Our gait laboratory tries out ankle behaviours on volunteers with a leg amputation, who walk on a treadmill. We need the worn half of a tethered ankle-foot prosthesis, an end effector driven through a rope from a motor beside the treadmill.

1. Volume: five a year.
2. Wearers weigh up to 85 kg, at times with all of it on the heel or the toe.
3. Peak toe-down torque is 175 N m, needed near the neutral ankle angle.
4. Ankle speed is at least 400 deg/s at the motor's rated speed.
5. Travel is at least 12 degrees toe up and 30 down unloaded, and 15 up and 20 down under load.
6. The drive exists: 1.61 kW at 3000 rpm, 5:1 gearhead, drum radius 40 mm, and a 3 mm Vectran rope in 3.5 m of conduit, 8.5 mm outside. It only pulls. Its controller holds the pull at the foot to 0.57 kN, and a break-away parts at about 0.65 kN.
7. With the rope slack, the foot lifts its own toe for the swing.
8. The top fits the standard four-screw pyramid receiver of a 30 mm pylon.
9. Worn mass is at most 1.2 kg, width 90 mm, and height from floor to pyramid top 130 mm. Heel and toe touch the floor 200 to 240 mm apart.
10. Ankle torque must be known to 3.3 N m RMS from sensors on the foot, fed with 5 V.
11. The foot opens the drive's 24 V stop loop before the toe-down end of travel.
12. Use is indoors and dry. Wearing parts may be renewed between sessions, but none before 10 000 steps.
13. The maker is a small precision machine shop. It can make simple jigs, but no moulds or dies. One technician assembles by hand.

# The design

**What 0.57 kN of rope has to become**

I start from the rope, because it is the tightest limit. For 175 N m from 0.57 kN the rope needs an effective lever of 175 / 0.57 = 307 mm. A plain lever or a sheave of that radius on the ankle won't fit a foot, so the reduction has to happen on board.

Speed sets the other side. The motor turns at 18 000 deg/s, so 400 deg/s at the ankle allows at most 45:1 in all.

I put a pulley behind the ankle and a small sprocket on the same shaft. The rope unwinds the pulley at a radius of 38 mm, and an 11-tooth sprocket of 11.27 mm pitch radius winds up a chain. The chain lifts the rear of the toe lever 93 mm behind the ankle. The effective lever is 38 / 11.27 x 93 = 314 mm, and motor to ankle comes to 39.8:1, or 453 deg/s. At peak the chain pulls 175 / 0.093 = 1.9 kN, the pulley shaft carries 21 N m and the rope 0.56 kN, before friction. With 73 % efficiency, an estimate, the motor gives 149 N m at its rating, so each push-off is a short overload of about 1.2.

A second rope on a small drum could replace the chain. But anything that stretches between pulley and toe is later read as torque, and a rope bent round 11 mm at 1.9 kN would also wear quickly. ANSI 25 chain breaks at 3.5 kN, so it works hard. The next size, ANSI 35, has a pitch radius of 16.9 mm with 11 teeth, and the pulley would grow from 79 to about 117 mm across. I keep the small chain and treat it as a wear part.

**Measuring torque by bending the foot**

The chain doesn't pull on the toe itself. It pulls on a crossbar at the rear ends of two leaf springs clamped under the toe. An encoder at the ankle and one on the pulley then give the bend, and so the torque.

Each leaf carries 0.94 kN at 118 mm from the edge of its seat. In unidirectional E-glass, 14 x 9.5 mm, that is 111 N m / 211 mm³ = 530 MPa, against about 1000. The end moves 13 mm, or 8 degrees at the ankle. A steel leaf with the same travel, held to 1000 MPa, would be 3.5 mm thick and 55 mm wide and weigh about 250 g, against 44 g. Two of those break both the width and the mass limit.

The ankle turns only about 50 degrees, so a 72-tooth gear of module 0.3 drives a 9-tooth pinion with the magnet of a 10-bit encoder. Mesh play of 0.015 mm at a radius of 10.8 mm is 0.08 degrees, or 1.7 N m. To hold that, the pinion's outer bearing is bonded in while the mesh is set on a foil.

**Frame, toe and heel**

The frame is milled from 63.5 mm plate in 7075-T6. It is 50 mm wide, and relieved to 45 below a curved ledge so that the toe's ears and the springs swing beside it. Two arms reach back to the pulley shaft and end in horns for the conduit socket. Each shaft's pair of bearing seats is reamed in line.

Chain and floor both push the toe up, so the ankle carries 1.9 + 1.2 = 3.1 kN. Two HK1012 needle bearings, 6.95 kN static each, take 1.5 kN apiece, a factor of 4.5. When the wearer stands on the toe's edge, one of them sees 2.9 kN, a factor of 2.4. Both shafts are case-hardened and ground because needles run on them. Pulley and sprocket sit on a 9 mm hexagon.

The toe is milled from 76.2 mm plate, half from each side. Its windows leave an X between two rails, which resists twist when the wearer stands on one edge.

A heel on the toe lever would turn the ankle at every heel strike and slacken the chain. I use a separate E-glass leaf on the frame, 40 x 5.5 mm. With 850 N at a lever of about 72 mm, once bent, it sees 850 x 72 / 202 = 300 MPa. Its seat is crowned, so the leaf rolls onto it and meets no edge.

The floor contacts are ABS pads, printed because five a year don't justify a mould, with 5 mm rubber treads glued on.

**Coming back, and stopping**

The rope can't push, so a hank of rubber bands lifts the toe. A light neoprene loop keeps the chain's free end taut. Toe up I estimate 2.2 N m from the bands against 0.8 from the loop. That leaves 1.4 N m for the toe's weight and the rope's drag in its conduit; if the drag proves larger, the hank needs more bands.

Toe down, two nitrile pads in the crossbar meet the frame's arms 1.2 degrees early and give 1.7 mm before metal meets metal. The pull then passes from crossbar to frame. A limit switch on the near arm feels the near spring and opens at 32.5 degrees with the spring straight, or at 27.5 under the chain's full pull, which slants by then and bends it only partly.

**Tether and leads**

The conduit stands on a polished bush whose flare lets the rope leave up to 8 degrees off its axis. The three sensor leads end at one nine-pole socket on the near horn, away from rope and pulley; the long one from the ankle runs in clips inside the near arm. The pyramid adapter is bought. Under it lies an acetal plate that anchors the cords, with metal sleeves to carry the adapter's load past the plastic.

**Putting it together**

Bearings, pinion and encoders go into the bare frame first. The pulley shaft enters from the far side through pulley and sprocket, and a collar holds it. Switch, socket, adapter and heel follow. The toe slides over the frame, and its shaft also goes in from the far side. Then come the gear and its cap, chain, crossbar, springs, bands and rope. Either shaft comes out the way it went in, with its bearings left in place. To renew the chain, the technician presses out one pin and cuts the twine at the free end.

**Check against the brief**

- Peak torque: missed by about 7 %. With the springs bent, the chain's lever is 90 mm at neutral, so 0.57 kN of rope gives 173 N m, less perhaps 4 % of chain friction and 3 N m for the rubber bands. The pulley must carry the rope at 42 mm instead, for 191 N m, or 180 after those losses, with up to 2.1 kN in the chain; the friction is a guess, to be measured before that pulley is cut. Its rim, 87 mm across, would also run almost 3 mm into the crossbar's rear rib at the toe-down stop, so the rib must be cut down or the pulley's shaft raised, and the springs need their longer roots first. The lever shortens further toe down, to about 60 mm at 27 degrees, where 2.1 kN gives only about 125 N m.
- Speed: met, 453 deg/s near neutral, where it is lowest, and 410 with the larger pulley.
- Travel: met unloaded, 14 up and 35 down, and with the load on the toe, 17 up and 27 down. Missed with the whole weight on the heel: its leaf bends about 5 degrees and brings the heel's tread up to the crossbar at about 9 degrees toe up, against 15. A leaf of 4.5 mm would bend 9 degrees and leave only 5. For the missing 6 degrees the heel must sit, and the toe pad reach, about 10 mm lower. That moves the leaf's seat, the tensioner's cord and the encoder's zero, which have to be worked out together; to be checked with 85 kg on the heel.
- Wearer: 85 kg brings the heel's leaf to 300 of about 1000 MPa. On the toe it makes 850 N x 0.146 m = 124 N m, under the 175, but the stress in the toe's rails with all of it on one edge has to be worked out before release. Both are then to be proof-loaded.
- Rope pull: held to 0.57 kN by the controller. Toe return: to be tested.
- Pylon: met by the standard adapter.
- Mass: met as drawn, 1.10 kg by my sum of the pieces, to be checked with the chain's guard and the other changes. The first one gets weighed.
- Width: met as drawn, 81 mm, from a spring clamp to the end of the ankle shaft; wider leaves have to fit into the other 9. Height: met, 117 mm, or about 127 with the lower heel. Floor contacts: met, 218 mm apart.
- Torque reading: to be tested. Mesh play alone uses 1.7 of the 3.3 N m. The ankle encoder's steps, 360 / 1024 / 8 = 0.044 degrees, are about 1 N m more, and all such errors have to be added up before release. Supply: met, both encoders run on 5 V.
- Stop loop: it opens before the stop, as asked. From full speed the motor still needs about 120 degrees to halt and has 50, so tether stretch takes the rest, with the break-away as fuse. Switch and stop must move apart until the 120 fit; opening over 2.5 ankle degrees sooner would cost unloaded travel, and even that asks more overtravel than this switch has.
- Life: probably missed by the springs, else to be tested. The chain and its pin are oiled before each session and renewed at 20 000 steps, a count no fatigue test backs yet. If it breaks at push-off the wearer falls, so nobody walks on it until samples have outlasted that count at 2.1 kN, and every wearer walks in an overhead harness. The model that follows doesn't have the larger pulley, the longer spring roots, the wider leaves, the wider gap between switch and stop, the chain's guard or the lower heel; these, the chain test and the sums still owed on the toe's rails and the torque reading hold up its release. The series springs are the other weak spot. At their short root the plies see 55 to 60 MPa in shear at peak, and 61 to 67 at the larger pulley's 2.1 kN, against about 65 that they bear once. Over 10 000 steps they bear only some 60 % of that, 39 MPa, so the root must be longer, which costs mass. A root screw 18 mm further ahead would bring the 67 down to 39, but its seat cuts into the toe's rails, and the springs become softer, which shifts travel and switch; both have to be worked out. Bending is close too: 2.1 kN gives 590 MPa, and glass laminate, which loses about a tenth of its initial strength with each tenfold of steps, keeps some 600 after 10 000. The leaves must become wider, unless samples outlast that count. Each is proof-loaded, calibrated before every session, and renewed when it is 5 % softer or its root whitens.
- Volume and shop: met. The made pieces need jigs and a bending form, but no mould or die.

A printed cap on the encoder gear's hub covers its mesh with the pinion, which would otherwise draw in threads and fingertips. Chain and pulley run open, which suits a dry laboratory and nowhere else. They still need a guard that keeps fingers and trousers out and yet clears the crossbar, the rope and the tether's plug, within the 0.10 kg still free, which it shares with the longer spring roots, the wider leaves, the larger pulley and the lower heel.

design.py (build123d, millimetres) builds the pieces and their assembly, and ends with product, the parts list, where each made piece names the folder of its shop programs. Its other words: bodies: what moves as one, the first standing still; joins: how the copies of a body hold; joints: a tree, each at 0 in the pose drawn; stops: copies that meet at the end of a range; loops: pins that close a linkage; couples: gears, screws, belts and cables; followers: pushed along until they touch; springs: their two ends; cables: drawn only; order: each copy with the way it comes from, and how far; show: about six seconds of the product at work; stands: false if it is held, hung or bolted down; mounted: what a wall, door or bench holds; slack: loose by nature, but captive; bends: pressed aside as the other moves; part_of: the larger machine; in_place: wound, tied or threaded where it sits; carries: the load of its use; yearly: how many are made in a year; spec: the ratings, loads, sizes and flows of such a product; drives: what moves each axis; tools: tool points with their payload. Part 1 of 3:

FILE: design.py
"""Tethered ankle-foot prosthesis: the end effector that is worn, up to the first 50 mm of its Bowden tether.

The rope unwinds a pulley, the sprocket beside it winds up a chain, and the chain lifts two series springs under the toe.
Sizes count from the ankle axis: x forward, y to the left, z up the pylon. The near side is -y.
"""
import functools
import math

from build123d import *


# Ankle, degrees; positive is toe down. As drawn, the rope holds the toe a little above neutral against the rubber bands.
# Unloaded it goes 14 up, until the crossbar comes down on the heel, and 35 down; with the springs bent by peak torque, 17 up and 27 down.
REST, TOE_UP, TOE_DOWN = -2.5, 17, 35
UP_STOP, DOWN_STOP = -TOE_UP - REST, TOE_DOWN - REST
PEAK_TORQUE, WEARER_KG = 175, 85  # N m at the ankle
MOTOR_W, GEARHEAD = 1610, 5
MOTOR_RPM, DRUM_R, EFFICIENCY = 3000, 40, 0.73  # estimates; gearhead 0.95, conduit 0.8, chain 0.96

# Frame
FRAME_Y, RELIEF_Y = 25, 22.5  # half widths above and below the ledge
DECK_Z, FRONT_X, DECK_BLEND = 22.5, 29, 15
BACK_CENTRE, BACK_R = (11, 92.7), 104
THROAT_CENTRE, THROAT_R = (1.5, 94), 79.5
PULLEY_X, PULLEY_Z, BOSS_R, BLEND = -83, 94.7, 11.5, 10
SHELF_X, SHELF_L, SHELF_Z, SHELF_T = -123.1, 6.4, 124, 5.7
HORN_TOP, HORN_UNDER = 29, 44  # slopes of the horns that carry the socket
LEDGE_BLEND, LEDGE_TOUCH_X = 35, 27
LEDGE_GAP = 1.2  # degrees past the toe-down stop, so that neither the series springs nor their washers ever meet the ledge
ARM_Y, HORN_Y, POCKET_R = 16.5, 18.5, 6.5  # inner faces
ARM_SLOPE, ARM_FROM, HORN_FROM = 52, 31, 136  # the arms' direction, and places along it
SLOT_X = (-57, -21)
WELL_X, WELL_Y = 5, 12  # the encoder's well
WELL_FLOOR_X, WELL_FLOOR_Z = -7, -7  # ahead of this it has a floor, which is the heel spring's seat
CHEEK_Y, CHEEK_TOP_Z = 9.5, 11  # where it narrows to carry the ankle's bearings
DECK_POCKET = (16.5, 17, 22, 9)  # x, length, width, depth; saves weight under the adapter
SIDE_HOLE, SIDE_HOLE_D = (-25.7, 4.5), 6.5
DRIVER_D = 2.8  # a driver reaches the pulley encoder's screws through the far arm
LEAD_IN, EDGE, LUG_BLEND, NECK_BLEND = 0.3, 0.4, 8.5, 25

# Shafts and bearings. Both shafts step down toward the near side, so that they go in, and come out, from the far side.
SHAFT_D, JOURNAL_D, SHAFT_PLAY = 8, 10, 0.01
# The ankle's two HK1012 (6.95 kN static) carry 1.5 kN each at peak torque, and one of them 2.9 kN with all load on the toe's edge.
ANKLE_CUP_L, PULLEY_CUP_L, CUP_WALL = 12, 10, 2  # the pulley runs in an HK0810 and an HK1010
CUP_PRESS, CUP_SUNK = 0.03, 0.2  # R7, for a drawn cup in aluminium; its stepped mandrel stops on the frame
SHAFT_SEAT, JOURNAL_SEAT = SHAFT_D + 2 * CUP_WALL - CUP_PRESS, JOURNAL_D + 2 * CUP_WALL - CUP_PRESS
WASHER_RIM, ANKLE_WASHER_T, PULLEY_WASHER_T, END_PLAY = 3, 1.5, 0.5, 0.05  # thrust washers
RECESS_D, RECESS_DEPTH = JOURNAL_D + 2 * WASHER_RIM + 0.1, 0.5  # keeps the ankle's washers in place while the toe goes on
STUB_D, STUB_END_Y, ANKLE_BORE = 6.35, 41.7, (5, 38)  # the ankle shaft is drilled from its far end
COLLAR_D, COLLAR_L, COLLAR_ANGLE, SHAFT_SUNK = 13, 7.5, 125, 0.8
SHAFT_HEAD, UNDERCUT = (15.5, 2.5), (0.5, 0.2)  # on the pulley shaft's far end; radius and depth of the grinding relief under it
# A hexagon takes the 21 N m from pulley to sprocket; its corners pass through the far bearing
HEX_BORE, HEX_PLAY, HEX_CORNERS, HEX_NEAR_Y, HEX_LEAD_IN = 9, 0.06, 9.9, -8.5, 0.6
HEX_AF = HEX_BORE - HEX_PLAY

# Adapter: standard four-hole prosthetic pyramid
PYLON_X, ADAPTER_W, ADAPTER_T, ADAPTER_R, ADAPTER_SQUARE = 4.5, 50, 4.3, 7, 36
DOME = ((19.3, 1), (16.5, 4.3), (13.4, 5.4), (12.9, 5.9), (7, 7), (0, 7.4))  # radius and height above the base
DOME_RING_R, PYRAMID_BLEND = 20.8, 3
PYRAMID_FOOT, PYRAMID_TOP, PYRAMID_H, PYRAMID_D, PYRAMID_BORE = 11.5, 16.5, 17.7, 19.5, 8.5
SUNK_HEAD_D, ADAPTER_TAP = 11.3, 14.8
PLATE_T, PLATE_REAR_X, PLATE_SHOULDER_X, PLATE_NOSE_X, PLATE_NOSE_W = 4, -29.5, 32, 45, 11
PLATE_TAB = (11, 2.5, 7)
GUY_X, GUY_PITCH, GUY_HOLE, CORD_X, CORD_HOLE = -26.5, 9, 2.5, 37, 3.5
SLEEVE_D, SLEEVE_BORE, SLEEVE_HOLE = 10, 6.4, 10.3  # metal sleeves take the adapter's load past the plastic plate

# Conduit socket and tether
SOCKET_AF, SOCKET_TOP_Z, BRIDGE_T, BRIDGE_SCREW_Y = 12.7, 161.5, 6.3, 21.8
CONDUIT_D, CONDUIT_DEPTH, CONDUIT_L, CONDUIT_COIL = 8.5, 25, 52, 2
SOCKET_BORE, SOCKET_CORNER = CONDUIT_D + 0.1, 1.5
CONDUIT_SCREW_ANGLE, CONDUIT_SCREW_DROP = 150, 5  # keeps the conduit in when the rope is slack
TAPE_W, TAPE_T = 30, 0.2
ROPE_D, ROPE_EXIT = 3, 4
# The rope leaves 3 to 8 degrees off the socket's axis, over the polished flare of a bush that opens to 9 degrees
FLARE_L, FLARE_R, FLARE_PLAY, FLOOR_HOLE = 10, 62, 0.05, 7

# Pulley
PULLEY_Y, PULLEY_R, PULLEY_W = 11, 39.4, 7.6
GROOVE_W, GROOVE_R, GROOVE_FLARE = 3.4, 33.8, 0.8  # deep enough for two layers of rope
FACE_R, FACE_DEPTH, WINDOW_R, WINDOW_CORNER = 36, 0.6, 32.3, 6
SPOKES, SPOKE_ANGLE, SPOKE_W, SPOKE_TAPER = 3, 70, 12.5, 7
HUB_D, HUB_SCREW_Y, KNOT_ANGLE = 15.5, 4.3, 11

# Chain and sprocket: ANSI 25. Peak torque takes 1.9 of the 3.5 kN that break it, three times its working load, so its life is finite:
# it is oiled before each session, and renewed with its pin by the controller's count of steps, at 20 000, however sound it looks.
PITCH, BUSH_D, PIN_D, PLATE_H = 6.35, 3.3, 2.3, 5.8
LINKS = 27  # two pitches of the free end still hang past the sprocket with the toe fully up
INNER_W, INNER_OUT, OUTER_OUT, PIN_L = 3.1, 4.8, 6.5, 7.9
TEETH, TOOTH_W, SPROCKET_D, SPROCKET_HUB_D, SPROCKET_L = 11, 2.8, 25, 14.3, 10.4
TOOTH_ANGLE = 360 / TEETH
SPROCKET_R = PITCH / 2 / math.sin(math.pi / TEETH)
CHAIN_X, CHAIN_Z = -93, -5.5  # the pin on the crossbar
CHAIN_AIM, TIE_L, TWINE_D = (-54, 0), 6, 1  # the slack run points there

# Tensioner: a flat band hangs as a loop from the chain's ring, round a roller on the heel cord, and up again to a pin in the far arm.
# Both legs share the chain's 73 mm of stroke: 57 long when free, it is 82 toe down and 155 toe up, and pulls 3.4 to 9.1 N.
TENSIONER_X, TENSIONER_W, TENSIONER_T, TENSIONER_FREE = -56.5, 6.4, 1, 57
SPLIT_RING_D = 10  # outer diameter
SPLIT_RING_WIRE = 1  # wire width, across the ring
SPLIT_RING_T = 0.8  # thickness of one turn
SPLIT_RING_THICK = 1.64  # thickness of both turns
SPLIT_RING_STEP = 40  # arc over which the wire steps across
BIGHT_W, BIGHT_L = 3, 10  # the band gathers where it passes through a ring
IDLER_Z, IDLER_D, IDLER_L = -32, 5, 8
STIRRUP_W, STIRRUP_SIDE, STIRRUP_H, STIRRUP_WIRE, STIRRUP_BEND = 11.6, 5, 8.2, 1.5, 1.2  # the roller's wire loop
PEG_Z, PEG_D, PEG_L, PEG_GROOVE, PEG_TIP, PEG_PRESS = 24, 3, 14, 2, 1, 0.02  # near the middle of the arm's depth, where it bends least
GUIDE_Z, GUIDE_R = 21, 6  # a loop of twine round the running leg, wide enough for the chain's end to pass
TENSIONER_TRAVEL = (-24, 62)

# Toe
TOE_Y, EAR_Y, EAR_IN_Y, EAR_R = 35, 29, 23.6, 10
CROWN = (88, -2.4)  # where the two arcs of its back meet
TIP_X, TIP_Z, TIP_R = 142.7, -42.7, 5.6
BELLY = ((104, -23.5), (63.5, -13.6))
SEAT_Z, SEAT_X = -12, 25
SCOOP_R, SCOOP_NOSE, SCOOP_NOSE_R, SCOOP_SLOPE = 6.35, (26.5, -9.5), 2.5, 43
FORK = ((44, EAR_IN_Y), (84, 0))
SIDE_WINDOW = ((57, 22), (89, 1.5), (120, 29.5))
FRONT_WINDOW = ((96.5, 0), (128, 28), (136, 28))
WINDOW_TILT, WINDOW_SMALL_R, WINDOW_LARGE_R = 15, 2.5, 6
TAB_W, TAB_T, TAB_Z, TAB_END_X, TAB_SCREW_X = 13, 3.5, -40.3, 158, 153.3
# The near ear's clamp screw is tightened to 0.5 N m, 1 kN. The 3.4 mm between its seat's radius and the bore then see 200 MPa, and 380 at twice that.
SLIT_W, PINCH_X, PINCH_Z, PINCH_HOLE = 1.6, -6.4, -6.5, 2.7
PINCH_SEAT, PINCH_R = (-8.6, -4.1), 2.5  # the flat under its head, and the radius ahead of it
PINCH_Y = -(EAR_Y + EAR_IN_Y) / 2
MOUTH_X, MOUTH_L, MOUTH_FLARE = -7.5, 6, 1.5  # leads the fork over the thrust washers
# The bands' hook is a closed eye, so that they can't walk off. Its collar is drawn tight on the toe, and keeps their 2.5 N m off the thread;
# the eye's two legs see 170 MPa at most
HOOK_X, HOOK_FLAT_W, HOOK_SHIM = 139, 21, 0.2
HOOK_WIRE, HOOK_R, HOOK_Z, HOOK_COLLAR, HOOK_THREAD = 4, 8, 8.5, (10, 2), (5, 8)

# Toe pad and treads
TREAD_T, SOLE_Z, SOLE_X, NOSE_R = 5, -59.3, (136, 146), 12.3
RISE, RISE_R, RISE_L, TOE_CAP_L = 15, 20, 7, 8
PAD_LEDGE_Z, PAD_LEDGE_W = -47, 3

# Series springs and crossbar
SPRING_W, SPRING_T, SPRING_Y, SPRING_X = 14, 9.5, 30.5, (-102, 62)
SHIM_T, SHIM_X = 0.46, 20
ROOT_SCREW_X, ROOT_TAP, SPRING_CORNER = 49.5, 11, 2.5
ROOT_WASHER = (5.3, 11, 1.3)  # conical, 1.55 high when free; keeps the screw's 6.5 kN above the 4.5 that pry on it as the laminate settles
SPRING_Z = SEAT_Z - SHIM_T  # top face
CLAMP_X, CLAMP_WALL, CLAMP_FLOOR, CLAMP_STEP = (37, 65), 2, 2.5, 2
BAR_L, BAR_T, BAR_CORNER, RIB_T, RIB_H, RIB_TOP_W, RIB_FOOT = 18, 5, 2.5, 2.4, 15, 4, 2
RIB_BLEND = 3.3  # the ribs are in tension at every step, so they run out into the springs' seats on a radius
BAR_BEVEL = 1.5  # its lower front edge passes the heel pad
WEB_W, WEB_H, TROUGH_R = 4.9, 12.8, 3.3
TROUGH_W = BAR_L - 2 * RIB_T
# Toe down, a pad in each trough meets the back of the frame's arm, 1.2 degrees early. It gives 1.7 mm, until the front rib lies on the arm too,
# so the chain's pull passes from crossbar to frame, and not through the series springs.
STOP_PAD_H, STOP_PAD_EARLY, STOP_FACE_Y, STOP_BLEND = SPRING_T, 1.2, ARM_Y - 0.5, 6.35 / 2
# The end links fill the troughs: the ribs take the chain's slanting pull, and the two screws only its lift, 0.94 kN each in double shear.
LINK_SCREW_X, LINK_SCREW_DROP, LINK_R, LINK_T, NUT_LINK_T = 3.2, 7, 3, 1.52, 3.04
LINK_PLAY, LINK_SHOULDER, LINK_H, LINK_BLEND = 0.06, 2.5, 13, 2
PIN_PRESS, PIN_HEAD, END_PIN_L = 0.015, (3, 0.6), 9.5  # as thick as the chain's own pins, and like them tight in both plates
END_WASHER = (5.5, 12.7, 1.2)
FLEX = (-0.2, 6.3)  # degrees about the root: with the rubber bands off, and at peak torque

# Heel
HEEL_SLOPE, HEEL_DROP, HEEL_W, HEEL_T = 27, 13.2, 40, 5.5
HEEL_S = (-88.3, 28)  # its ends, along the slope
HEEL_FLEX = 5  # degrees about the root under the wearer's weight
# The seat is crowned, so that the leaf rolls onto it and bears 30 behind its screws: 18 MPa between the plies under the wearer's weight, 21 at heel strike.
SEAT_CROWN_S, SEAT_CROWN_R, SEAT_NOSE_R, KEEL_BLEND = (-11, -1), 370, 2, 8.5
HEEL_SCREW_S, HEEL_SCREW_Y, HEEL_TAP, HEEL_CLAMP = 20, 10, 14, (14, 4.76)  # tightened to 6 N m
HEEL_R, PAD_SCREW_S, PAD_SCREW_Y, PAD_JAW, PAD_NUT_DROP = 11.8, 5.3, 13, 3, 3.4
WRAP_TO, WRAP_CORNER_R, WRAP_END_L = 278, 5, 8
WRAP_FROM, WRAP_LEAD = 158, 1.5  # the tread ends square below the crossbar, and not in a feather edge
NOTCH_D = 1.6  # keeps the tensioner's cord from sliding up the leaf
HEEL_TREAD_W = HEEL_W + 2

# Sensors
# The mesh has 0.05 module of play, 0.08 degrees at the ankle: 1.7 N m of the torque that is read, against the 3.3 allowed.
MODULE, GEAR_TEETH, PINION_TEETH, SHIFT, BACKLASH = 0.3, 72, 9, 0.45, 0.015
PINION_ADDENDUM = 0.9  # modules; leaves its tips a land
GEAR_W, GEAR_L, GEAR_HUB_D, GEAR_FLAT, GEAR_SCREW_Y, GEAR_HOLE_D = 3.5, 11.5, 12.7, 8.5, 36.5, 1.6
GUARD_R, GUARD_T, GUARD_WALL, GUARD_GAP, GUARD_FLAT = 15.7, 1.6, 1.2, 0.5, 7.5  # the cap over gear and pinion; its flat clears the bent spring
GUARD_SLOT = (9.8, 3.6)  # lets the cap pass the gear's set screw
PINION_ANGLE, STEM_D, STEM_COLLAR_D, STEM_COLLAR_L, STEM_END_Y = 169, 3, 3.8, 0.4, 3.5
SMALL_BEARING_D, SMALL_BEARING_W, FLANGE_D, FLANGE_T = 6, 2.5, 7.2, 0.6  # MF63, one from each side of the near cheek
BOND = 0.02  # room for retaining compound: nothing is pressed through their balls, and the mesh is set within it
SMALL_SEAT = SMALL_BEARING_D + BOND
# Each encoder is centred by the bearing beside it, and has 0.5 or more of room round its magnet or disc
MAGNETIC_D, MAGNETIC_L, MAGNET_D = 13, 11, 6
PILOT_PLAY, ROTOR_ROOM, HUB_GRIP, OPTICAL_BASE = 0.05, 0.5, 0.01, 2.2
# The disc's hub slides on the shaft, and is locked against the sprocket's hub, which sets the optical gap of 0.9.
# While the shaft goes in, the hub's nose stands on the case's floor and keeps the disc 0.6 off it.
DISC, DISC_NOSE, DISC_HUB = (14.5, 0.4), (10.4, 0.6), (12, 5)  # diameters and lengths
DISC_PLAY, DISC_SCREW_Z, KEY_HOLE_D = 0.02, 3, 2.4
OPTICAL_D, OPTICAL_T, OPTICAL_PLUG, OPTICAL_SCREW_R, OPTICAL_SCREW_ANGLE = 28, 7.2, (14, 17.5), 9.5, 118
SWITCH_AT, SWITCH_L, SWITCH_H, SWITCH_T, SWITCH_FOOT, SWITCH_HOLES = (-61.8, 44), 19.5, 9, 6.4, 2.7, 9.5
# A long-stroke switch: the near spring opens its contacts with the lever 27 degrees in, just before the stop pads meet the frame.
# That is 32.5 degrees toe down with the spring straight, and 27.5 with it bent by the chain's full pull. The lever's other 10 degrees follow it to the stop.
LEVER_HINGE, LEVER_L, LEVER_OPEN, ROLLER_D = (-7.3, -6.8), 19.3, 37, 4.8
PLUNGER_AT, PLUNGER, PLUNGER_ARC = 4, (2, 3), 45
PLUG_AT, PLUG_SLOPE, PLUG, PLUG_SLEEVE_L = (-81, 70), 44, (15, 7, 4), 9
PLUG_PITCH, PLUG_WINDOW_X, PLUG_WINDOW, PLUG_CONTACT = 2.54, -2, 0.8, (4.5, 0.64, 0.64)
BOOT, BRANCH, BRANCH_X, BRANCH_ANGLE = (3.8, 20), (3, 6), 18, 70  # shrink sleeving over the plug's two leads
LEAD_D, CLIP, CLIPS = 1.8, (8, 8, 3.2), (((-42, 14), 143), ((-69, 41), 127), ((-85, 73), 112))  # inside the near arm: place and direction
OUTLET_AT, OUTLET_SLOPE, OUTLET = (-108.5, 113), 35, (14.5, 6.5, 4.3)  # the sensors' socket, inside the near horn


def polar(r, angle, centre=(0, 0)):
    return Vector(centre[0] + r * math.cos(math.radians(angle)), centre[1] + r * math.sin(math.radians(angle)))


def heading(v):
    return math.degrees(math.atan2(v.Y, v.X))


def apex(a, from_a, b, from_b):
    """The point at these distances from a and b, to the right of the line from a to b."""
    base = (b - a).length
    return polar(from_a, heading(b - a) - math.degrees(math.acos((from_a ** 2 + base ** 2 - from_b ** 2) / (2 * from_a * base))), tuple(a))


def pitched(p, angle, about=(0, 0)):
    """A point of the side view, turned toe down by angle."""
    return (Vector(*p) - Vector(*about)).rotate(Axis.Z, -angle) + Vector(*about)


def side(y):
    """The side view's plane at y; it looks toward -y."""
    return Plane.XZ.offset(-y)


def near(x, y, z, turn=0):
    """A place whose z points to the near side, and whose x and y are those of the side view."""
    return Pos(x, y, z) * Rot(90, 0, 0) * Rot(0, 0, turn)


def far(x, y, z):
    return Pos(x, y, z) * Rot(-90, 0, 0)


def radial(r, z):
    """A place on a hub at radius r, whose z points outward along the hub's x."""
    return Pos(r, 0, z) * Rot(0, 90, 0)


def hexagon(across_flats, turn=0):
    with BuildSketch() as flats:
        RegularPolygon(across_flats / 2, 6, major_radius=False, rotation=turn)
    return flats.sketch


def corners(sketch, *points):
    return [sketch.vertices().sort_by_distance(p)[0] for p in points]


FOOT = (Align.CENTER, Align.CENTER, Align.MIN)
HEAD = (Align.CENTER, Align.CENTER, Align.MAX)
AXLE = (PULLEY_X, PULLEY_Z)
PINION = polar(MODULE * (GEAR_TEETH + PINION_TEETH) / 2, PINION_ANGLE)
HEEL = Rot(0, -HEEL_SLOPE, 0) * Pos(0, 0, -HEEL_DROP)  # the heel spring's seat
HEEL_CENTRE = pitched((HEEL_S[0], -HEEL_DROP - HEEL_T / 2), -HEEL_SLOPE)
ARM_PLANE = Plane((0, 0, 0), (-math.cos(math.radians(ARM_SLOPE)), 0, math.sin(math.radians(ARM_SLOPE))), (math.sin(math.radians(ARM_SLOPE)), 0, math.cos(math.radians(ARM_SLOPE))))
WINDOW_PLANE = Plane(Rot(0, WINDOW_TILT, 0))
ADAPTER_SCREWS = [(PYLON_X + i * ADAPTER_SQUARE / 2, j * ADAPTER_SQUARE / 2) for i in (-1, 1) for j in (-1, 1)]
OPTICAL_SCREWS = [polar(OPTICAL_SCREW_R, OPTICAL_SCREW_ANGLE + turn) for turn in (0, 180)]
SWITCH_SCREWS = [polar(i * SWITCH_HOLES / 2, -DOWN_STOP, SWITCH_AT) for i in (-1, 1)]
CROWN_R = (CROWN[0] ** 2 + (EAR_R - CROWN[1]) ** 2) / (2 * (EAR_R - CROWN[1]))
BAR_Z = SPRING_Z - SPRING_T  # the springs' underside
LINK_SCREW_Z = CHAIN_Z - LINK_SCREW_DROP
RECESS_Y = RELIEF_Y - RECESS_DEPTH
COLLAR_Y = FRAME_Y + PULLEY_WASHER_T + END_PLAY
HEX_FAR_Y = PULLEY_Y + PULLEY_W / 2 - FACE_DEPTH  # the pulley stops on the shaft's shoulder
NOTCH_S = (TENSIONER_X - (HEEL_DROP - TWINE_D / 2) * math.sin(math.radians(HEEL_SLOPE))) / math.cos(math.radians(HEEL_SLOPE))
DISC_Y = TOOTH_W / 2 - SPROCKET_L - DISC_HUB[1]  # the nose of the disc's hub
IDLER_Y = (IDLER_D + TENSIONER_T) / 2
PEG_RING = Vector(TENSIONER_X, RELIEF_Y - PEG_L + PEG_TIP + PEG_GROOVE / 2, PEG_Z + PEG_GROOVE / 2 + SPLIT_RING_WIRE - SPLIT_RING_D / 2)
CONDUIT_SCREW = Pos(0, 0, SOCKET_TOP_Z - SHELF_Z - CONDUIT_SCREW_DROP) * Rot(0, 0, CONDUIT_SCREW_ANGLE)


# ---- Frame

def frame_outline():
    shelf_rear, shelf_front = SHELF_X - SHELF_L / 2, SHELF_X + SHELF_L / 2
    under = SHELF_Z - SHELF_T
    neck = Vector(BACK_CENTRE[0] - BACK_R, BACK_CENTRE[1])
    horn_root = Vector(neck.X - (under - neck.Y) / math.tan(math.radians(HORN_UNDER)), under)
    horn_end = polar((PULLEY_X - shelf_front) / math.cos(math.radians(HORN_TOP)), -HORN_TOP, (shelf_front, SHELF_Z))
    throat_top = Vector(THROAT_CENTRE[0] - THROAT_R, THROAT_CENTRE[1])
    throat_end = Vector(THROAT_CENTRE[0] - math.sqrt(THROAT_R ** 2 - (THROAT_CENTRE[1] - DECK_Z) ** 2), DECK_Z)
    seat_front = Vector(FRONT_X, FRONT_X * math.tan(math.radians(HEEL_SLOPE)) - HEEL_DROP / math.cos(math.radians(HEEL_SLOPE)))
    crown_centre = pitched((SEAT_CROWN_S[1], SEAT_CROWN_R - HEEL_DROP), -HEEL_SLOPE)
    roll = 270 + HEEL_SLOPE - math.degrees(math.asin((SEAT_CROWN_S[1] - SEAT_CROWN_S[0]) / SEAT_CROWN_R))
    crown = [polar(SEAT_CROWN_R, angle, tuple(crown_centre)) for angle in (270 + HEEL_SLOPE, roll)]
    nose = polar(SEAT_CROWN_R - SEAT_NOSE_R, roll, tuple(crown_centre))
    blend = apex(Vector(BACK_CENTRE), BACK_R + KEEL_BLEND, nose, SEAT_NOSE_R + KEEL_BLEND)
    keel = [blend + (centre - blend).normalized() * KEEL_BLEND for centre in (nose, Vector(BACK_CENTRE))]
    with BuildSketch() as outline:
        with BuildLine():
            Polyline(neck, horn_root, (shelf_rear, under), (shelf_rear, SHELF_Z), (shelf_front, SHELF_Z), horn_end, throat_top)
            RadiusArc(throat_top, throat_end, -THROAT_R)
            Polyline(throat_end, (FRONT_X, DECK_Z), seat_front, crown[0])  # a keel carries the heel spring's seat back under the ankle
            RadiusArc(*crown, SEAT_CROWN_R)
            RadiusArc(crown[1], keel[0], SEAT_NOSE_R)
            RadiusArc(*keel, -KEEL_BLEND)
            RadiusArc(keel[1], neck, BACK_R)
        make_face()
        fillet(corners(outline, neck), NECK_BLEND)
        with Locations(AXLE):
            Circle(BOSS_R)
        fillet(corners(outline, throat_end), DECK_BLEND)
        fillet(corners(outline, horn_root, polar(BOSS_R, 110, AXLE), polar(BOSS_R, -55, AXLE)), BLEND)
    return outline.sketch


def near_outline():
    """The near arm has a lug for the limit switch's front screw"""
    with BuildSketch() as outline:
        add(frame_outline())
        with Locations(SWITCH_SCREWS[1]):
            Circle(SWITCH_FOOT)
        fillet([v for v in outline.vertices() if abs((Vector(v) - SWITCH_SCREWS[1]).length - SWITCH_FOOT) < 1e-3 and abs((Vector(v) - Vector(THROAT_CENTRE)).length - THROAT_R) < 1e-3], LUG_BLEND)
    return outline.sketch


def relief_outline():
    """Where the frame is narrower. Its ledge stops the toe's ears toe up, and stays clear of the series springs toe down."""
    lean = math.degrees(math.asin(LEDGE_TOUCH_X / CROWN_R))
    touch = pitched(polar(CROWN_R, 90 - lean, (0, EAR_R - CROWN_R)), UP_STOP)
    up_stop = Axis(touch, polar(1, -UP_STOP - lean))
    ledge = Axis(pitched((0, SPRING_Z), DOWN_STOP + LEDGE_GAP), polar(1, -DOWN_STOP - LEDGE_GAP))
    knee = up_stop.intersect(ledge)
    rear, front = knee - ledge.direction * 100, knee + up_stop.direction * 80
    with BuildSketch() as relief:
        Polygon(rear, (rear.X, -40), (front.X, -40), front, knee, align=None)
        fillet(corners(relief, knee), LEDGE_BLEND)
    return relief.sketch


@functools.cache
def make_frame():
    with BuildPart() as frame:
        extrude(side(0) * frame_outline(), FRAME_Y, both=True)
        extrude(side(0) * near_outline(), FRAME_Y)
        for sign in (-1, 1):
            extrude(side(sign * RELIEF_Y) * relief_outline(), FRAME_Y, dir=(0, sign, 0), mode=Mode.SUBTRACT)
        with BuildSketch(ARM_PLANE):  # room between the arms
            for start, y in ((ARM_FROM, ARM_Y), (HORN_FROM, HORN_Y)):
                with Locations((start + 80, 0)):
                    RectangleRounded(160, 2 * y, POCKET_R)
        extrude(amount=60, both=True, mode=Mode.SUBTRACT)
        for end, y, floor in ((SLOT_X[1], ARM_Y, -DECK_Z), (WELL_FLOOR_X, CHEEK_Y, -DECK_Z), (WELL_X, CHEEK_Y, WELL_FLOOR_Z), (WELL_X, WELL_Y, CHEEK_TOP_Z)):
            with BuildSketch(Plane.XY.offset(floor)):  # and down through the deck, for the ankle encoder
                with Locations(((SLOT_X[0] + end) / 2, 0)):
                    RectangleRounded(end - SLOT_X[0], 2 * y, POCKET_R)
            extrude(amount=PULLEY_Z, mode=Mode.SUBTRACT)
        with BuildSketch(Plane.XY.offset(DECK_Z)):
            with Locations((DECK_POCKET[0], 0)):
                RectangleRounded(*DECK_POCKET[1:3], POCKET_R)
        extrude(amount=-DECK_POCKET[3], mode=Mode.SUBTRACT)
        with Locations(near(0, -RECESS_Y, 0), far(0, RECESS_Y, 0)):
            Cylinder(RECESS_D / 2, RECESS_DEPTH, align=FOOT, mode=Mode.SUBTRACT)
        for mouth, d in ((near(0, -RECESS_Y, 0), JOURNAL_SEAT), (far(0, RECESS_Y, 0), JOURNAL_SEAT), (near(PULLEY_X, -FRAME_Y, PULLEY_Z), SHAFT_SEAT),
                         (far(PULLEY_X, FRAME_Y, PULLEY_Z), JOURNAL_SEAT), (near(PINION.X, -RELIEF_Y, PINION.Y), SMALL_SEAT)):
            with Locations(mouth):  # the bearings' seats
                Cylinder(d / 2, FRAME_Y, align=HEAD, mode=Mode.SUBTRACT)
                Cone(d / 2, d / 2 + LEAD_IN, LEAD_IN, align=HEAD, mode=Mode.SUBTRACT)
        with Locations(near(SIDE_HOLE[0], 0, SIDE_HOLE[1])):
            Hole(SIDE_HOLE_D / 2)
        with Locations(*[near(p.X, 0, p.Y) for p in SWITCH_SCREWS + [Vector(AXLE) + p for p in OPTICAL_SCREWS]]):
            Cylinder(1, FRAME_Y, align=FOOT, mode=Mode.SUBTRACT)  # M2
        with Locations(*[far(PULLEY_X + p.X, 0, PULLEY_Z + p.Y) for p in OPTICAL_SCREWS]):
            Cylinder(DRIVER_D / 2, FRAME_Y, align=FOOT, mode=Mode.SUBTRACT)
        with Locations(far(TENSIONER_X, RELIEF_Y, PEG_Z)):
            Cylinder((PEG_D - PEG_PRESS) / 2, RELIEF_Y, align=HEAD, mode=Mode.SUBTRACT)  # the tensioner's pin
            Cone((PEG_D - PEG_PRESS) / 2, (PEG_D - PEG_PRESS) / 2 + LEAD_IN, LEAD_IN, align=HEAD, mode=Mode.SUBTRACT)
        with Locations(*[(x, y, DECK_Z) for x, y in ADAPTER_SCREWS]):
            Hole(3, ADAPTER_TAP)  # M6
        with Locations(*[(SHELF_X, sign * BRIDGE_SCREW_Y, SHELF_Z) for sign in (-1, 1)]):
            Hole(1.5, 2 * SHELF_T)  # M3
        with Locations(*[HEEL * Pos(HEEL_SCREW_S, sign * HEEL_SCREW_Y) for sign in (-1, 1)]):
            Cylinder(3, HEEL_TAP, align=FOOT, mode=Mode.SUBTRACT)  # M6
    return frame.part


def socket_section():
    with BuildSketch() as column:
        RegularPolygon(SOCKET_AF / 2, 6, major_radius=False, rotation=30)
        fillet(column.vertices(), SOCKET_CORNER)
    return column.sketch


def make_socket():
    """The conduit's socket on its bridge; the origin is under the rope's exit."""
    height = SOCKET_TOP_Z - SHELF_Z
    with BuildPart() as socket:
        extrude(socket_section(), height)
        with BuildSketch() as bridge:
            add(socket_section())
            with Locations((0, -PULLEY_Y)):
                Rectangle(SHELF_L, 2 * FRAME_Y)
            fillet([v for v in bridge.vertices() if abs(abs(v.X) - SHELF_L / 2) < 1e-3 and abs(v.Y) < SOCKET_AF / 2], 3.5)
        extrude(amount=BRIDGE_T)
        with Locations((0, 0, height)):
            CounterBoreHole(FLOOR_HOLE / 2, SOCKET_BORE / 2, CONDUIT_DEPTH + FLARE_L)
            Cone(SOCKET_BORE / 2, SOCKET_BORE / 2 + 0.5, 0.5, align=HEAD, mode=Mode.SUBTRACT)
        Cone(FLOOR_HOLE / 2 + LEAD_IN, FLOOR_HOLE / 2, LEAD_IN, align=FOOT, mode=Mode.SUBTRACT)
        with Locations(*[(0, sign * BRIDGE_SCREW_Y - PULLEY_Y, BRIDGE_T) for sign in (-1, 1)]):
            Hole(1.7)
        with Locations(CONDUIT_SCREW * radial(SOCKET_AF, 0)):
            Hole(1.5, SOCKET_AF)  # M3
    return socket.part


def flare(length):
    """The rope bush's bore radius, so far below its top."""
    return ROPE_EXIT / 2 + FLARE_R - math.sqrt(FLARE_R ** 2 - length ** 2)


def make_rope_bush():
    """Lies in the socket under the conduit, its mouth on z = 0"""
    r = (SOCKET_BORE - FLARE_PLAY) / 2
    with BuildPart() as bush:
        with BuildSketch(Plane.XZ):
            with BuildLine():
                Polyline((flare(FLARE_L), 0), (r, 0), (r, FLARE_L), (flare(0), FLARE_L))
                RadiusArc((flare(0), FLARE_L), (flare(FLARE_L), 0), -FLARE_R)
            make_face()
        revolve()
        chamfer([e for e in bush.edges().filter_by(GeomType.CIRCLE) if abs(e.radius - r) < 1e-6], EDGE)
        with Locations((0, 0, FLARE_L)):
            Cone(ROPE_EXIT / 2, ROPE_EXIT / 2 + LEAD_IN, LEAD_IN, align=HEAD, mode=Mode.SUBTRACT)
    return bush.part


def make_lead_tape():
    """Wound round the socket, where the tether's sensor cable is strapped on."""
    with BuildPart() as tape:
        with BuildSketch(Plane.XY.offset(BRIDGE_T + 0.5)):
            offset(socket_section(), TAPE_T)
            add(socket_section(), mode=Mode.SUBTRACT)
        extrude(amount=TAPE_W)
        with Locations(CONDUIT_SCREW * radial(SOCKET_AF, 0)):
            Hole(2, SOCKET_AF)  # leaves the set screw free
    return tape.part


def make_anchor_plate():
    """Lies under the adapter, and holds the cords of the rubber bands and the tensioner."""
    with BuildPart() as plate:
        with BuildSketch() as outline:
            half = [(PLATE_REAR_X, FRAME_Y), (PLATE_SHOULDER_X, FRAME_Y), (PLATE_NOSE_X, PLATE_NOSE_W / 2)]
            Polygon(*[(x, -y) for x, y in half], *half[::-1], align=None)
            fillet(outline.vertices(), 4)
        extrude(amount=PLATE_T)
        with Locations((PYLON_X, 0)):  # a tab locates each side of the adapter
            with PolarLocations(ADAPTER_W / 2 + PLATE_TAB[1], 4):
                Box(PLATE_TAB[1], PLATE_TAB[0], PLATE_T, align=(Align.MAX, Align.CENTER, Align.MIN))
                Box(PLATE_TAB[1] - 0.3, PLATE_TAB[0], PLATE_TAB[2], align=(Align.MAX, Align.CENTER, Align.MIN))
        with Locations(*ADAPTER_SCREWS):
            Hole(SLEEVE_HOLE / 2)
        with Locations(*[(GUY_X, k * GUY_PITCH) for k in (-1, 0, 1)]):
            Hole(GUY_HOLE / 2)
        with Locations((CORD_X, 0)):
            Hole(CORD_HOLE / 2)
    return plate.part


def make_adapter():
    with BuildSketch() as flanks:
        with Locations((0, ADAPTER_T)):
            half = [(PYRAMID_FOOT / 2, DOME[1][1]), (PYRAMID_TOP / 2, PYRAMID_H)]
            Polygon(*half, *[(-x, z) for x, z in half[::-1]], align=None)
            Rectangle(2 * DOME[3][0], DOME[3][1] + LEAD_IN, align=(Align.CENTER, Align.MIN))
        fillet([v for v in flanks.vertices() if abs(v.X) < PYRAMID_TOP / 2 - 1], PYRAMID_BLEND)
    with BuildPart() as pyramid:
        extrude(Plane.XZ * flanks.sketch, PYRAMID_D, both=True)
        extrude(Plane.YZ * flanks.sketch, PYRAMID_D, both=True, mode=Mode.INTERSECT)
        Cylinder(PYRAMID_D / 2, ADAPTER_T + PYRAMID_H, align=FOOT, mode=Mode.INTERSECT)
        chamfer(pyramid.edges().group_by(Axis.Z)[-1], 0.6)
    with BuildPart() as adapter:
        with BuildSketch():
            RectangleRounded(ADAPTER_W, ADAPTER_W, ADAPTER_R)
        extrude(amount=ADAPTER_T)
        chamfer(adapter.edges().group_by(Axis.Z)[-1], 0.4)
        with BuildSketch(Plane.XZ):
            with BuildLine():
                dome = [(r, ADAPTER_T + h) for r, h in DOME]
                ThreePointArc(*dome[3:])
                Polyline(dome[-1], (0, ADAPTER_T), (DOME_RING_R, ADAPTER_T), (DOME_RING_R, dome[0][1]), *dome[:4])
            make_face()
        revolve()
        add(pyramid.part)
        Hole(PYRAMID_BORE / 2)
        Cone(DOME[1][0] - 1, PYRAMID_BORE / 2, ADAPTER_T + 2, align=FOOT, mode=Mode.SUBTRACT)  # hollow underneath
        with Locations((0, 0, ADAPTER_T)):
            with GridLocations(ADAPTER_SQUARE, ADAPTER_SQUARE, 2, 2):
                CounterSinkHole(3.3, SUNK_HEAD_D / 2 + 0.3, counter_sink_angle=90)
                Cylinder(SUNK_HEAD_D / 2 + 0.3, DOME[1][1], align=FOOT, mode=Mode.SUBTRACT)
    return adapter.part


def make_conduit():
    """The end of the coiled steel conduit; the other 3.45 m lead to the motor"""
    r = CONDUIT_D / 2
    coils = [p for k in range(CONDUIT_DEPTH + 1, CONDUIT_L - 1, CONDUIT_COIL) for p in ((r, k), (r - 0.25, k + 0.3), (r, k + 0.6))]
    with BuildPart() as conduit:
        with BuildSketch(Plane.XZ):
            Polygon((ROPE_EXIT / 2, 0), (r, 0), *coils, (r, CONDUIT_L), (ROPE_EXIT / 2, CONDUIT_L), align=None)
        revolve()
    return conduit.part


# ---- Pulley, on its axis z; its mid-plane is z = 0 and its hub points to the sprocket

HUB_END = PULLEY_Y - TOOTH_W / 2


def pulley_windows():
    with BuildSketch() as windows:
        Circle(WINDOW_R)
        root, tip = SPOKE_W / 2, SPOKE_W / 2 - PULLEY_R * math.tan(math.radians(SPOKE_TAPER))
        with PolarLocations(0, SPOKES, SPOKE_ANGLE):
            Polygon((0, -root), (PULLEY_R, -tip), (PULLEY_R, tip), (0, root), align=None, mode=Mode.SUBTRACT)
        fillet([v for v in windows.vertices() if Vector(v).length > WINDOW_R - 1], WINDOW_CORNER)
        fillet([v for v in windows.vertices() if Vector(v).length < HUB_D], 3 * WINDOW_CORNER)
    return windows.sketch


def make_pulley():
    w, g = PULLEY_W / 2, GROOVE_W / 2
    with BuildPart() as pulley:
        with BuildSketch(Plane.XZ):
            with BuildLine():
                Polyline((GROOVE_R + g, g), (PULLEY_R - GROOVE_FLARE, g), (PULLEY_R, g + GROOVE_FLARE), (PULLEY_R, w), (HUB_D / 2, w), (HUB_D / 2, HUB_END),
                         (0, HUB_END), (0, -w), (PULLEY_R, -w), (PULLEY_R, -g - GROOVE_FLARE), (PULLEY_R - GROOVE_FLARE, -g), (GROOVE_R + g, -g))
                ThreePointArc((GROOVE_R + g, -g), (GROOVE_R, 0), (GROOVE_R + g, g))
            make_face()
        revolve()
        with BuildSketch(Plane.XY.offset(w)):
            Circle(FACE_R)
            Circle(HUB_D / 2, mode=Mode.SUBTRACT)
        extrude(amount=-FACE_DEPTH, mode=Mode.SUBTRACT)
        with Locations((0, 0, -w)):
            Cylinder(FACE_R, FACE_DEPTH, align=FOOT, mode=Mode.SUBTRACT)
        extrude(pulley_windows(), HUB_END, both=True, mode=Mode.SUBTRACT)
        extrude(hexagon(HEX_BORE, 30), HUB_END, both=True, mode=Mode.SUBTRACT)
        with Locations((0, 0, FACE_DEPTH - w)):
            Cone(HEX_BORE / 2 + LEAD_IN, HEX_BORE / 2 - 0.1, LEAD_IN + 0.1, align=FOOT, mode=Mode.SUBTRACT)
        with Locations(radial(HUB_D / 2, PULLEY_Y - HUB_SCREW_Y)):
            Hole(1.5, HUB_D / 2)  # M3 set screw
        with Locations(Rot(0, 0, KNOT_ANGLE) * radial(PULLEY_R, 0)):
            Hole(1.6, PULLEY_R - WINDOW_R + 1)  # the rope passes to its knot
    return pulley.part


ROPE_R = GROOVE_R + 1.5 * ROPE_D - 0.3  # the outer layer, where the rope leaves


def make_rope():
    r, inner = ROPE_D / 2, GROOVE_R + ROPE_D / 2 + 0.02
    with BuildPart() as knot:
        with BuildSketch(Plane.XZ) as coils:
            for k, loop in enumerate((2.4, 3.3, 2.7)):
                with Locations((loop, -1.9 - 2.3 * k)):
                    Circle(r + 0.2)
            with Locations((0, -1.5)):
                Rectangle(r + 0.4, 9.5, align=(Align.MIN, Align.MAX))
            with Locations((0, inner - WINDOW_R)):
                Rectangle(r - 0.3, 2 * ROPE_D, align=(Align.MIN, Align.MAX))
        revolve()
    with BuildPart() as rope:
        with BuildSketch(Plane.XZ):
            with Locations((-inner, 0)):
                RegularPolygon(r, 8, major_radius=False, rotation=22.5)
        revolve()
        with BuildSketch(Plane.XZ):
            with Locations((-ROPE_R, 0)):
                Circle(r)
        revolve(revolution_arc=170)
        add(Rot(0, 0, KNOT_ANGLE) * radial(WINDOW_R, 0) * knot.part)
    return rope.part


SHAFT_NEAR_END = COLLAR_Y + COLLAR_L - SHAFT_SUNK


def make_pulley_shaft():
    """Its z points to the near side."""
    with BuildPart() as drive:
        with Locations((0, 0, -HEX_FAR_Y)):
            Cylinder(HEX_CORNERS / 2, HEX_FAR_Y - HEX_NEAR_Y, align=FOOT)
        chamfer(drive.edges().group_by(Axis.Z)[-1], HEX_LEAD_IN)
        extrude(hexagon(HEX_AF, 30), FRAME_Y, both=True, mode=Mode.INTERSECT)
    with BuildPart() as shaft:
        with Locations((0, 0, -COLLAR_Y)):
            Cylinder(SHAFT_HEAD[0] / 2, SHAFT_HEAD[1], align=HEAD)
            Cylinder((JOURNAL_D - SHAFT_PLAY) / 2, COLLAR_Y - HEX_FAR_Y, align=FOOT)
            Cylinder((SHAFT_D - SHAFT_PLAY) / 2, COLLAR_Y + SHAFT_NEAR_END, align=FOOT)
        chamfer(shaft.edges().group_by(Axis.Z)[0] + shaft.edges().group_by(Axis.Z)[-1], EDGE)
        with Locations((0, 0, UNDERCUT[0] - COLLAR_Y)):
            Torus(JOURNAL_D / 2 + UNDERCUT[0] - UNDERCUT[1], UNDERCUT[0], mode=Mode.SUBTRACT)
        add(drive.part)
    return shaft.part


def make_collar():
    with BuildPart() as collar:
        Cylinder(COLLAR_D / 2, COLLAR_L, align=FOOT)
        Hole(SHAFT_D / 2)
        chamfer(collar.edges().filter_by(GeomType.CIRCLE), EDGE)
        with Locations(radial(COLLAR_D / 2, COLLAR_L / 2)):
            Hole(1.5, COLLAR_D / 2)  # M3
    return collar.part


def make_sprocket(phase):
    """ANSI 25; phase: where a seat lies."""
    seat = BUSH_D / 2 + 0.04
    with BuildPart() as sprocket:
        with BuildSketch():
            Circle(SPROCKET_D / 2)
            with PolarLocations(SPROCKET_R, TEETH, phase):
                Circle(seat, mode=Mode.SUBTRACT)
                flank = polar(seat, 125)
                mouth = flank + polar(4, 35)
                Polygon(flank, (flank.X, -flank.Y), (mouth.X, -mouth.Y), mouth, align=None, mode=Mode.SUBTRACT)
        extrude(amount=TOOTH_W / 2, both=True)
        with Locations((0, 0, -TOOTH_W / 2)):
            Cylinder(SPROCKET_HUB_D / 2, SPROCKET_L, align=FOOT)
        extrude(hexagon(HEX_BORE, 30), SPROCKET_L, both=True, mode=Mode.SUBTRACT)
        with Locations((0, 0, -TOOTH_W / 2)):
            Cone(HEX_BORE / 2 + HEX_LEAD_IN, HEX_BORE / 2 - 0.1, HEX_LEAD_IN + 0.1, align=FOOT, mode=Mode.SUBTRACT)
        with Locations(radial(SPROCKET_HUB_D / 2, SPROCKET_L / 2 + 1)):
            Hole(1.5, SPROCKET_HUB_D / 2)  # M3
    return sprocket.part


# ---- Chain: each link runs from its origin along x

def link_plate():
    with BuildSketch() as plate:
        with Locations((PITCH / 2, 0)):
            SlotCenterToCenter(PITCH, PLATE_H)
        with Locations(*[(PITCH / 2, sign * (PLATE_H / 2 + 2.2)) for sign in (-1, 1)]):
            Circle(3, mode=Mode.SUBTRACT)
    return plate.sketch


def make_inner_link():
    with BuildPart() as link:
        for z in (-INNER_OUT / 2, INNER_W / 2):
            extrude(Pos(0, 0, z) * link_plate(), (INNER_OUT - INNER_W) / 2)
        with Locations((0, 0), (PITCH, 0)):
            Cylinder(BUSH_D / 2, INNER_W)
            Hole(PIN_D / 2 + 0.04)
    return link.part


def make_outer_link():
    with BuildPart() as link:
        for z in (-OUTER_OUT / 2, WEB_W / 2):
            extrude(Pos(0, 0, z) * link_plate(), (OUTER_OUT - WEB_W) / 2)
        with Locations((0, 0), (PITCH, 0)):
            Cylinder(PIN_D / 2, PIN_L)
    return link.part


def end_link_outline(width=TROUGH_W - LINK_PLAY):
    """The origin is the chain's pin."""
    with BuildSketch() as outline:
        with Locations((0, -LINK_SHOULDER)):
            Rectangle(width, LINK_H, align=(Align.CENTER, Align.MAX))
        fillet(outline.vertices().group_by(Axis.Y)[0], LINK_R)
        fillet(outline.vertices().group_by(Axis.Y)[-1], 1)
        with Locations((0, -LINK_R)):
            SlotCenterToCenter(2 * LINK_R, 2 * LINK_R, rotation=90)
        fillet(corners(outline, (-LINK_R, -LINK_SHOULDER), (LINK_R, -LINK_SHOULDER)), LINK_BLEND)
    return outline.sketch


def end_link(thickness, screw_hole):
    with BuildPart() as link:
        extrude(end_link_outline(), thickness)
        Hole((PIN_D - PIN_PRESS) / 2)
        with Locations(*[(sign * LINK_SCREW_X, -LINK_SCREW_DROP) for sign in (-1, 1)]):
            Hole(screw_hole / 2)
    return link.part


def make_end_link():
    return end_link(LINK_T, 3.2)


def make_nut_link():
    return end_link(NUT_LINK_T, 3)  # tapped M3


def make_chain_pin():
    """Its head stands on z = 0."""
    with BuildPart() as pin:
        Cylinder(PIN_HEAD[0] / 2, PIN_HEAD[1], align=FOOT)
        Cylinder(PIN_D / 2, END_PIN_L, align=HEAD)
        chamfer(pin.edges().group_by(Axis.Z)[0], LEAD_IN)
    return pin.part


# ---- Toe

def toe_outline():
    with BuildSketch() as outline:
        with BuildLine():
            back = TangentArc((0, EAR_R), CROWN, tangent=(1, 0))
            nose = TangentArc(back @ 1, polar(TIP_R, 45, (TIP_X, TIP_Z)), tangent=back % 1)
            tip = ThreePointArc(nose @ 1, polar(TIP_R, -45, (TIP_X, TIP_Z)), polar(TIP_R, -131, (TIP_X, TIP_Z)))
            ThreePointArc(tip @ 1, *BELLY)
            Polyline(BELLY[1], (BELLY[1][0], SEAT_Z), (SEAT_X, SEAT_Z), (0, -EAR_R))
            ThreePointArc((0, -EAR_R), (-EAR_R, 0), (0, EAR_R))
        make_face()
    return outline.sketch


def pinch_lug():
    """Fills out the near ear under its slit, to the edge of the clamp screw's seat"""
    edge = Vector(PINCH_SEAT[0], PINCH_Z)
    with BuildSketch() as lug:
        Polygon((0, 0), polar(EAR_R, heading(edge) - math.degrees(math.acos(EAR_R / edge.length))), edge, (0, PINCH_Z), align=None)
    return lug.sketch


def pinch_notch():
    """Room for the clamp screw's head"""
    with BuildSketch() as notch:
        with Locations((PINCH_SEAT[1] + PINCH_R, PINCH_Z)):
            RectangleRounded(2 * EAR_R, 2 * EAR_R, PINCH_R, align=Align.MAX)
    return notch.sketch

def scoop_outline():
    """What is taken off each side of the toe, to leave the ears."""
    top = polar(SCOOP_NOSE_R, 90 + SCOOP_SLOPE, SCOOP_NOSE)
    ahead = top + polar(60, SCOOP_SLOPE)
    with BuildSketch() as scoop:
        with BuildLine():
            ThreePointArc(top, polar(SCOOP_NOSE_R, 200, SCOOP_NOSE), polar(SCOOP_NOSE_R, 250, SCOOP_NOSE))
            low = PolarLine(polar(SCOOP_NOSE_R, 250, SCOOP_NOSE), 25, -20)
            Polyline(low @ 1, ((low @ 1).X, -50), (-30, -50), (-30, ahead.Y), ahead, top)
        make_face()
    return scoop.sketch


def toe_windows():
    """The fork and the three windows that leave an X between the side rails, on WINDOW_PLANE."""
    def on_plane(points, sign=1):
        return [(x * math.cos(math.radians(WINDOW_TILT)) - (EAR_R - x * x / 2 / CROWN_R) * math.sin(math.radians(WINDOW_TILT)), sign * y) for x, y in points]

    def both(points):
        return on_plane(points) + on_plane([p for p in points[::-1] if p[1]], -1)

    with BuildSketch() as windows:
        fork = both(((-30, EAR_IN_Y), *FORK))
        Polygon(*fork[::-1], align=None)
        fillet(corners(windows, fork[1], fork[3]), 4 * WINDOW_LARGE_R)
        fillet(corners(windows, fork[2]), WINDOW_LARGE_R)
        mouth = [(MOUTH_X, EAR_IN_Y), (MOUTH_X - MOUTH_L, EAR_IN_Y + MOUTH_FLARE), (fork[0][0], EAR_IN_Y + MOUTH_FLARE)]
        Polygon(*mouth, *[(x, -y) for x, y in mouth[::-1]], align=None)
        front = both(FRONT_WINDOW)
        Polygon(*front[::-1], align=None)
        fillet(corners(windows, front[0]), WINDOW_LARGE_R)
        fillet(corners(windows, *front[1:]), WINDOW_SMALL_R)
        for sign in (-1, 1):
            points = on_plane(SIDE_WINDOW, sign)
            Polygon(*points[::sign], align=None)
            fillet(corners(windows, points[1]), WINDOW_LARGE_R)
            fillet(corners(windows, points[0], points[2]), WINDOW_SMALL_R)
    return windows.sketch


HOOK = Pos(HOOK_X, 0, TAB_Z + TAB_T)


@functools.cache
def make_toe():
    with BuildPart() as scoop:
        extrude(side(-EAR_Y) * scoop_outline(), 3 * SCOOP_R)
        fillet(scoop.edges().group_by(Axis.Y)[-1], SCOOP_R)
    with BuildPart() as toe:
        extrude(side(0) * toe_outline(), TOE_Y, both=True)
        extrude(side(0) * pinch_lug(), EAR_Y)
        add([scoop.part, scoop.part.mirror(Plane.XZ)], mode=Mode.SUBTRACT)
        extrude(WINDOW_PLANE * toe_windows(), 60, both=True, mode=Mode.SUBTRACT)
        with BuildSketch(Plane.XY.offset(TAB_Z)) as tab:
            with Locations((TIP_X, 0)):
                Rectangle(TAB_END_X - TIP_X, TAB_W, align=(Align.MIN, Align.CENTER))
            fillet(tab.vertices().group_by(Axis.X)[-1], 3)
        extrude(amount=TAB_T)
        with Locations((TIP_X, 0, TIP_Z)):
            Box(TIP_R, TAB_W, TAB_Z - TIP_Z, align=(Align.MIN, Align.CENTER, Align.MIN))
        with Locations(HOOK):
            Box(2 * TAB_W, HOOK_FLAT_W, 2 * TAB_W, align=FOOT, mode=Mode.SUBTRACT)  # a flat for the hook's collar, and room to turn its eye
            Hole(HOOK_THREAD[0] / 2)  # M5
        with Locations((TAB_SCREW_X, 0, TAB_Z)):
            Hole(1.7)
        with Locations(near(0, 0, 0)):
            Hole(SHAFT_D / 2)
        with Locations(far(0, EAR_Y, 0)):
            Hole(JOURNAL_D / 2, EAR_Y)
            Cone(JOURNAL_D / 2, JOURNAL_D / 2 + LEAD_IN, LEAD_IN, align=HEAD, mode=Mode.SUBTRACT)
        Box(2 * EAR_R, TOE_Y, SLIT_W, align=(Align.MAX, Align.MAX, Align.CENTER), mode=Mode.SUBTRACT)
        extrude(side(0) * pinch_notch(), TOE_Y, mode=Mode.SUBTRACT)
        with Locations((PINCH_X, PINCH_Y, 0)):
            Cylinder(1.25, EAR_R, align=FOOT, mode=Mode.SUBTRACT)  # M2.5
            Cylinder(PINCH_HOLE / 2, EAR_R, align=HEAD, mode=Mode.SUBTRACT)
        with Locations(*[(ROOT_SCREW_X, sign * SPRING_Y, SEAT_Z) for sign in (-1, 1)]):
            Cylinder(2.5, ROOT_TAP, align=FOOT, mode=Mode.SUBTRACT)  # M5
    return toe.part


def make_ankle_shaft():
    """Its z points to the near side, where its shoulder stops on the toe's ear."""
    with BuildPart() as shaft:
        for d, end in ((JOURNAL_D - SHAFT_PLAY, EAR_IN_Y), (SHAFT_D - SHAFT_PLAY, EAR_Y), (STUB_D - SHAFT_PLAY, STUB_END_Y)):
            with Locations((0, 0, -EAR_Y)):
                Cylinder(d / 2, EAR_Y + end, align=FOOT)
            chamfer(shaft.edges().group_by(Axis.Z)[-1], EDGE)
        chamfer(shaft.edges().group_by(Axis.Z)[0], EDGE)
        with Locations(Pos(0, 0, -EAR_Y) * Rot(180, 0, 0)):
            Hole(ANKLE_BORE[0] / 2, ANKLE_BORE[1])
    return shaft.part


def toe_sole():
    """The line along which the toe's tread is glued, from its rear end to the front."""
    with BuildLine() as sole:
        centre = (SOLE_X[0], SOLE_Z + RISE_R)
        start = polar(RISE_R, 270 - RISE, centre)
        Line(start + polar(RISE_L, 180 - RISE), start)
        CenterArc(centre, RISE_R, 270 - RISE, RISE)
        Line((SOLE_X[0], SOLE_Z), (SOLE_X[1], SOLE_Z))
        nose = CenterArc((SOLE_X[1], SOLE_Z + NOSE_R), NOSE_R, 270, 90)
        PolarLine(nose @ 1, TOE_CAP_L, 90)
    return sole.wire()


def tread(line, width):
    """A strip of sole rubber outside the line."""
    with BuildPart() as strip:
        with BuildSketch(side(0)):
            with BuildLine():
                add(line)
                offset(amount=TREAD_T, side=Side.RIGHT, closed=False)
                outer = Wire(edges())
                add(line)
                for end in (0, 1):
                    Line(line @ end, Vector(outer.vertices().sort_by_distance(line @ end)[0]))
            make_face()
        extrude(amount=width / 2, both=True)
    return strip.part


def make_toe_tread():
    return tread(toe_sole(), 2 * TOE_Y)


def make_toe_pad():
    sole = toe_sole()
    with BuildPart() as pad:
        with BuildSketch(side(0)):
            with BuildLine():
                add(sole)
                Polyline(sole @ 1, ((sole @ 0).X, (sole @ 1).Y), sole @ 0)
            make_face()
            with Locations((TIP_X, TAB_Z)):
                Rectangle(60, 10, align=(Align.CENTER, Align.MIN), mode=Mode.SUBTRACT)
            add(toe_outline(), mode=Mode.SUBTRACT)  # the bed of the toe's tip
            with Locations((TIP_X, TIP_Z - TIP_R / 2 - 1)):
                Rectangle(TIP_R + 0.6, 10, align=(Align.MIN, Align.MIN), mode=Mode.SUBTRACT)
        extrude(amount=TOE_Y, both=True)
        with Locations(*[(TIP_X, sign * TOE_Y, PAD_LEDGE_Z) for sign in (-1, 1)]):
            Box(30, 2 * PAD_LEDGE_W, 10, align=(Align.MAX, Align.CENTER, Align.MIN), mode=Mode.SUBTRACT)
        with Locations((TAB_SCREW_X, 0, TAB_Z)):
            Hole(2, 7)  # heat-set insert M3
    return pad.part


def make_band_hook():
    """A forged eye screw, which stands across the foot; its collar lies on z = 0."""
    with BuildPart() as hook:
        with Locations((0, 0, HOOK_Z)):
            Torus(HOOK_R, HOOK_WIRE / 2, rotation=(0, 90, 0))
        split(bisect_by=Plane.XY.offset(HOOK_COLLAR[1] / 4))
        Cylinder(HOOK_COLLAR[0] / 2, HOOK_COLLAR[1], align=FOOT)
        Cylinder(HOOK_THREAD[0] / 2, HOOK_THREAD[1], align=HEAD)
        chamfer(hook.edges().group_by(Axis.Z)[0], EDGE)
    return hook.part


# ---- Series springs: x as on the foot, the top face at z = 0

def spring_plan(rear):
    with BuildSketch() as plan:
        with Locations((rear, 0)):
            Rectangle(SPRING_X[1] - rear, SPRING_W, align=(Align.MIN, Align.CENTER))
        fillet(plan.vertices().group_by(Axis.X)[-1], SPRING_CORNER)
        with Locations((ROOT_SCREW_X, 0), (CHAIN_X, 0)):
            Circle(2.6, mode=Mode.SUBTRACT)
    return plan.sketch


def make_series_spring():
    with BuildPart() as spring:
        extrude(spring_plan(SPRING_X[0]), -SPRING_T)
    return spring.part


def make_shim():
    with BuildPart() as shim:
        extrude(spring_plan(SHIM_X), SHIM_T)
    return shim.part


def make_spring_clamp():
    """A shoe round the spring's front end; its floor's top is z = 0."""
    with BuildPart() as clamp:
        with Locations((CLAMP_X[0], 0, -CLAMP_FLOOR)):
            Box(CLAMP_X[1] - CLAMP_X[0], SPRING_W + 2 * CLAMP_WALL, CLAMP_FLOOR + SPRING_T, align=(Align.MIN, Align.CENTER, Align.MIN))
        with BuildSketch():
            with Locations((SPRING_X[1] + 0.1 - 20, 0)):
                RectangleRounded(40, SPRING_W + 0.2, SPRING_CORNER)
        extrude(amount=SPRING_T, mode=Mode.SUBTRACT)
        with Locations((BELLY[1][0] - 0.5, 0, SPRING_T - CLAMP_STEP)):
            Box(10, 2 * SPRING_W, 10, align=(Align.MIN, Align.CENTER, Align.MIN), mode=Mode.SUBTRACT)  # passes under the toe
        with Locations((ROOT_SCREW_X, 0)):
            Hole(2.75)
    return clamp.part


def arm_back(ankle):
    """The back of the frame's arms, as it stands to the crossbar at this angle of the ankle."""
    with BuildSketch() as back:
        with Locations(pitched(BACK_CENTRE, -ankle) - Vector(CHAIN_X, BAR_Z)):
            Circle(BACK_R)
    return back.sketch


def crossbar_outline():
    """Seen from the front."""
    seat, end = SPRING_Y - SPRING_W / 2 - 0.1, SPRING_Y + SPRING_W / 2
    half = [(end, -BAR_T), (end, 0), (seat, 0), (seat, RIB_FOOT), (RIB_TOP_W / 2, RIB_H)]
    with BuildSketch() as outline:
        Polygon(*half, *[(-y, z) for y, z in half[::-1]], align=None)
        with Locations((-seat, RIB_BLEND), (seat, RIB_BLEND)):
            Circle(RIB_BLEND, mode=Mode.SUBTRACT)
    return outline.sketch
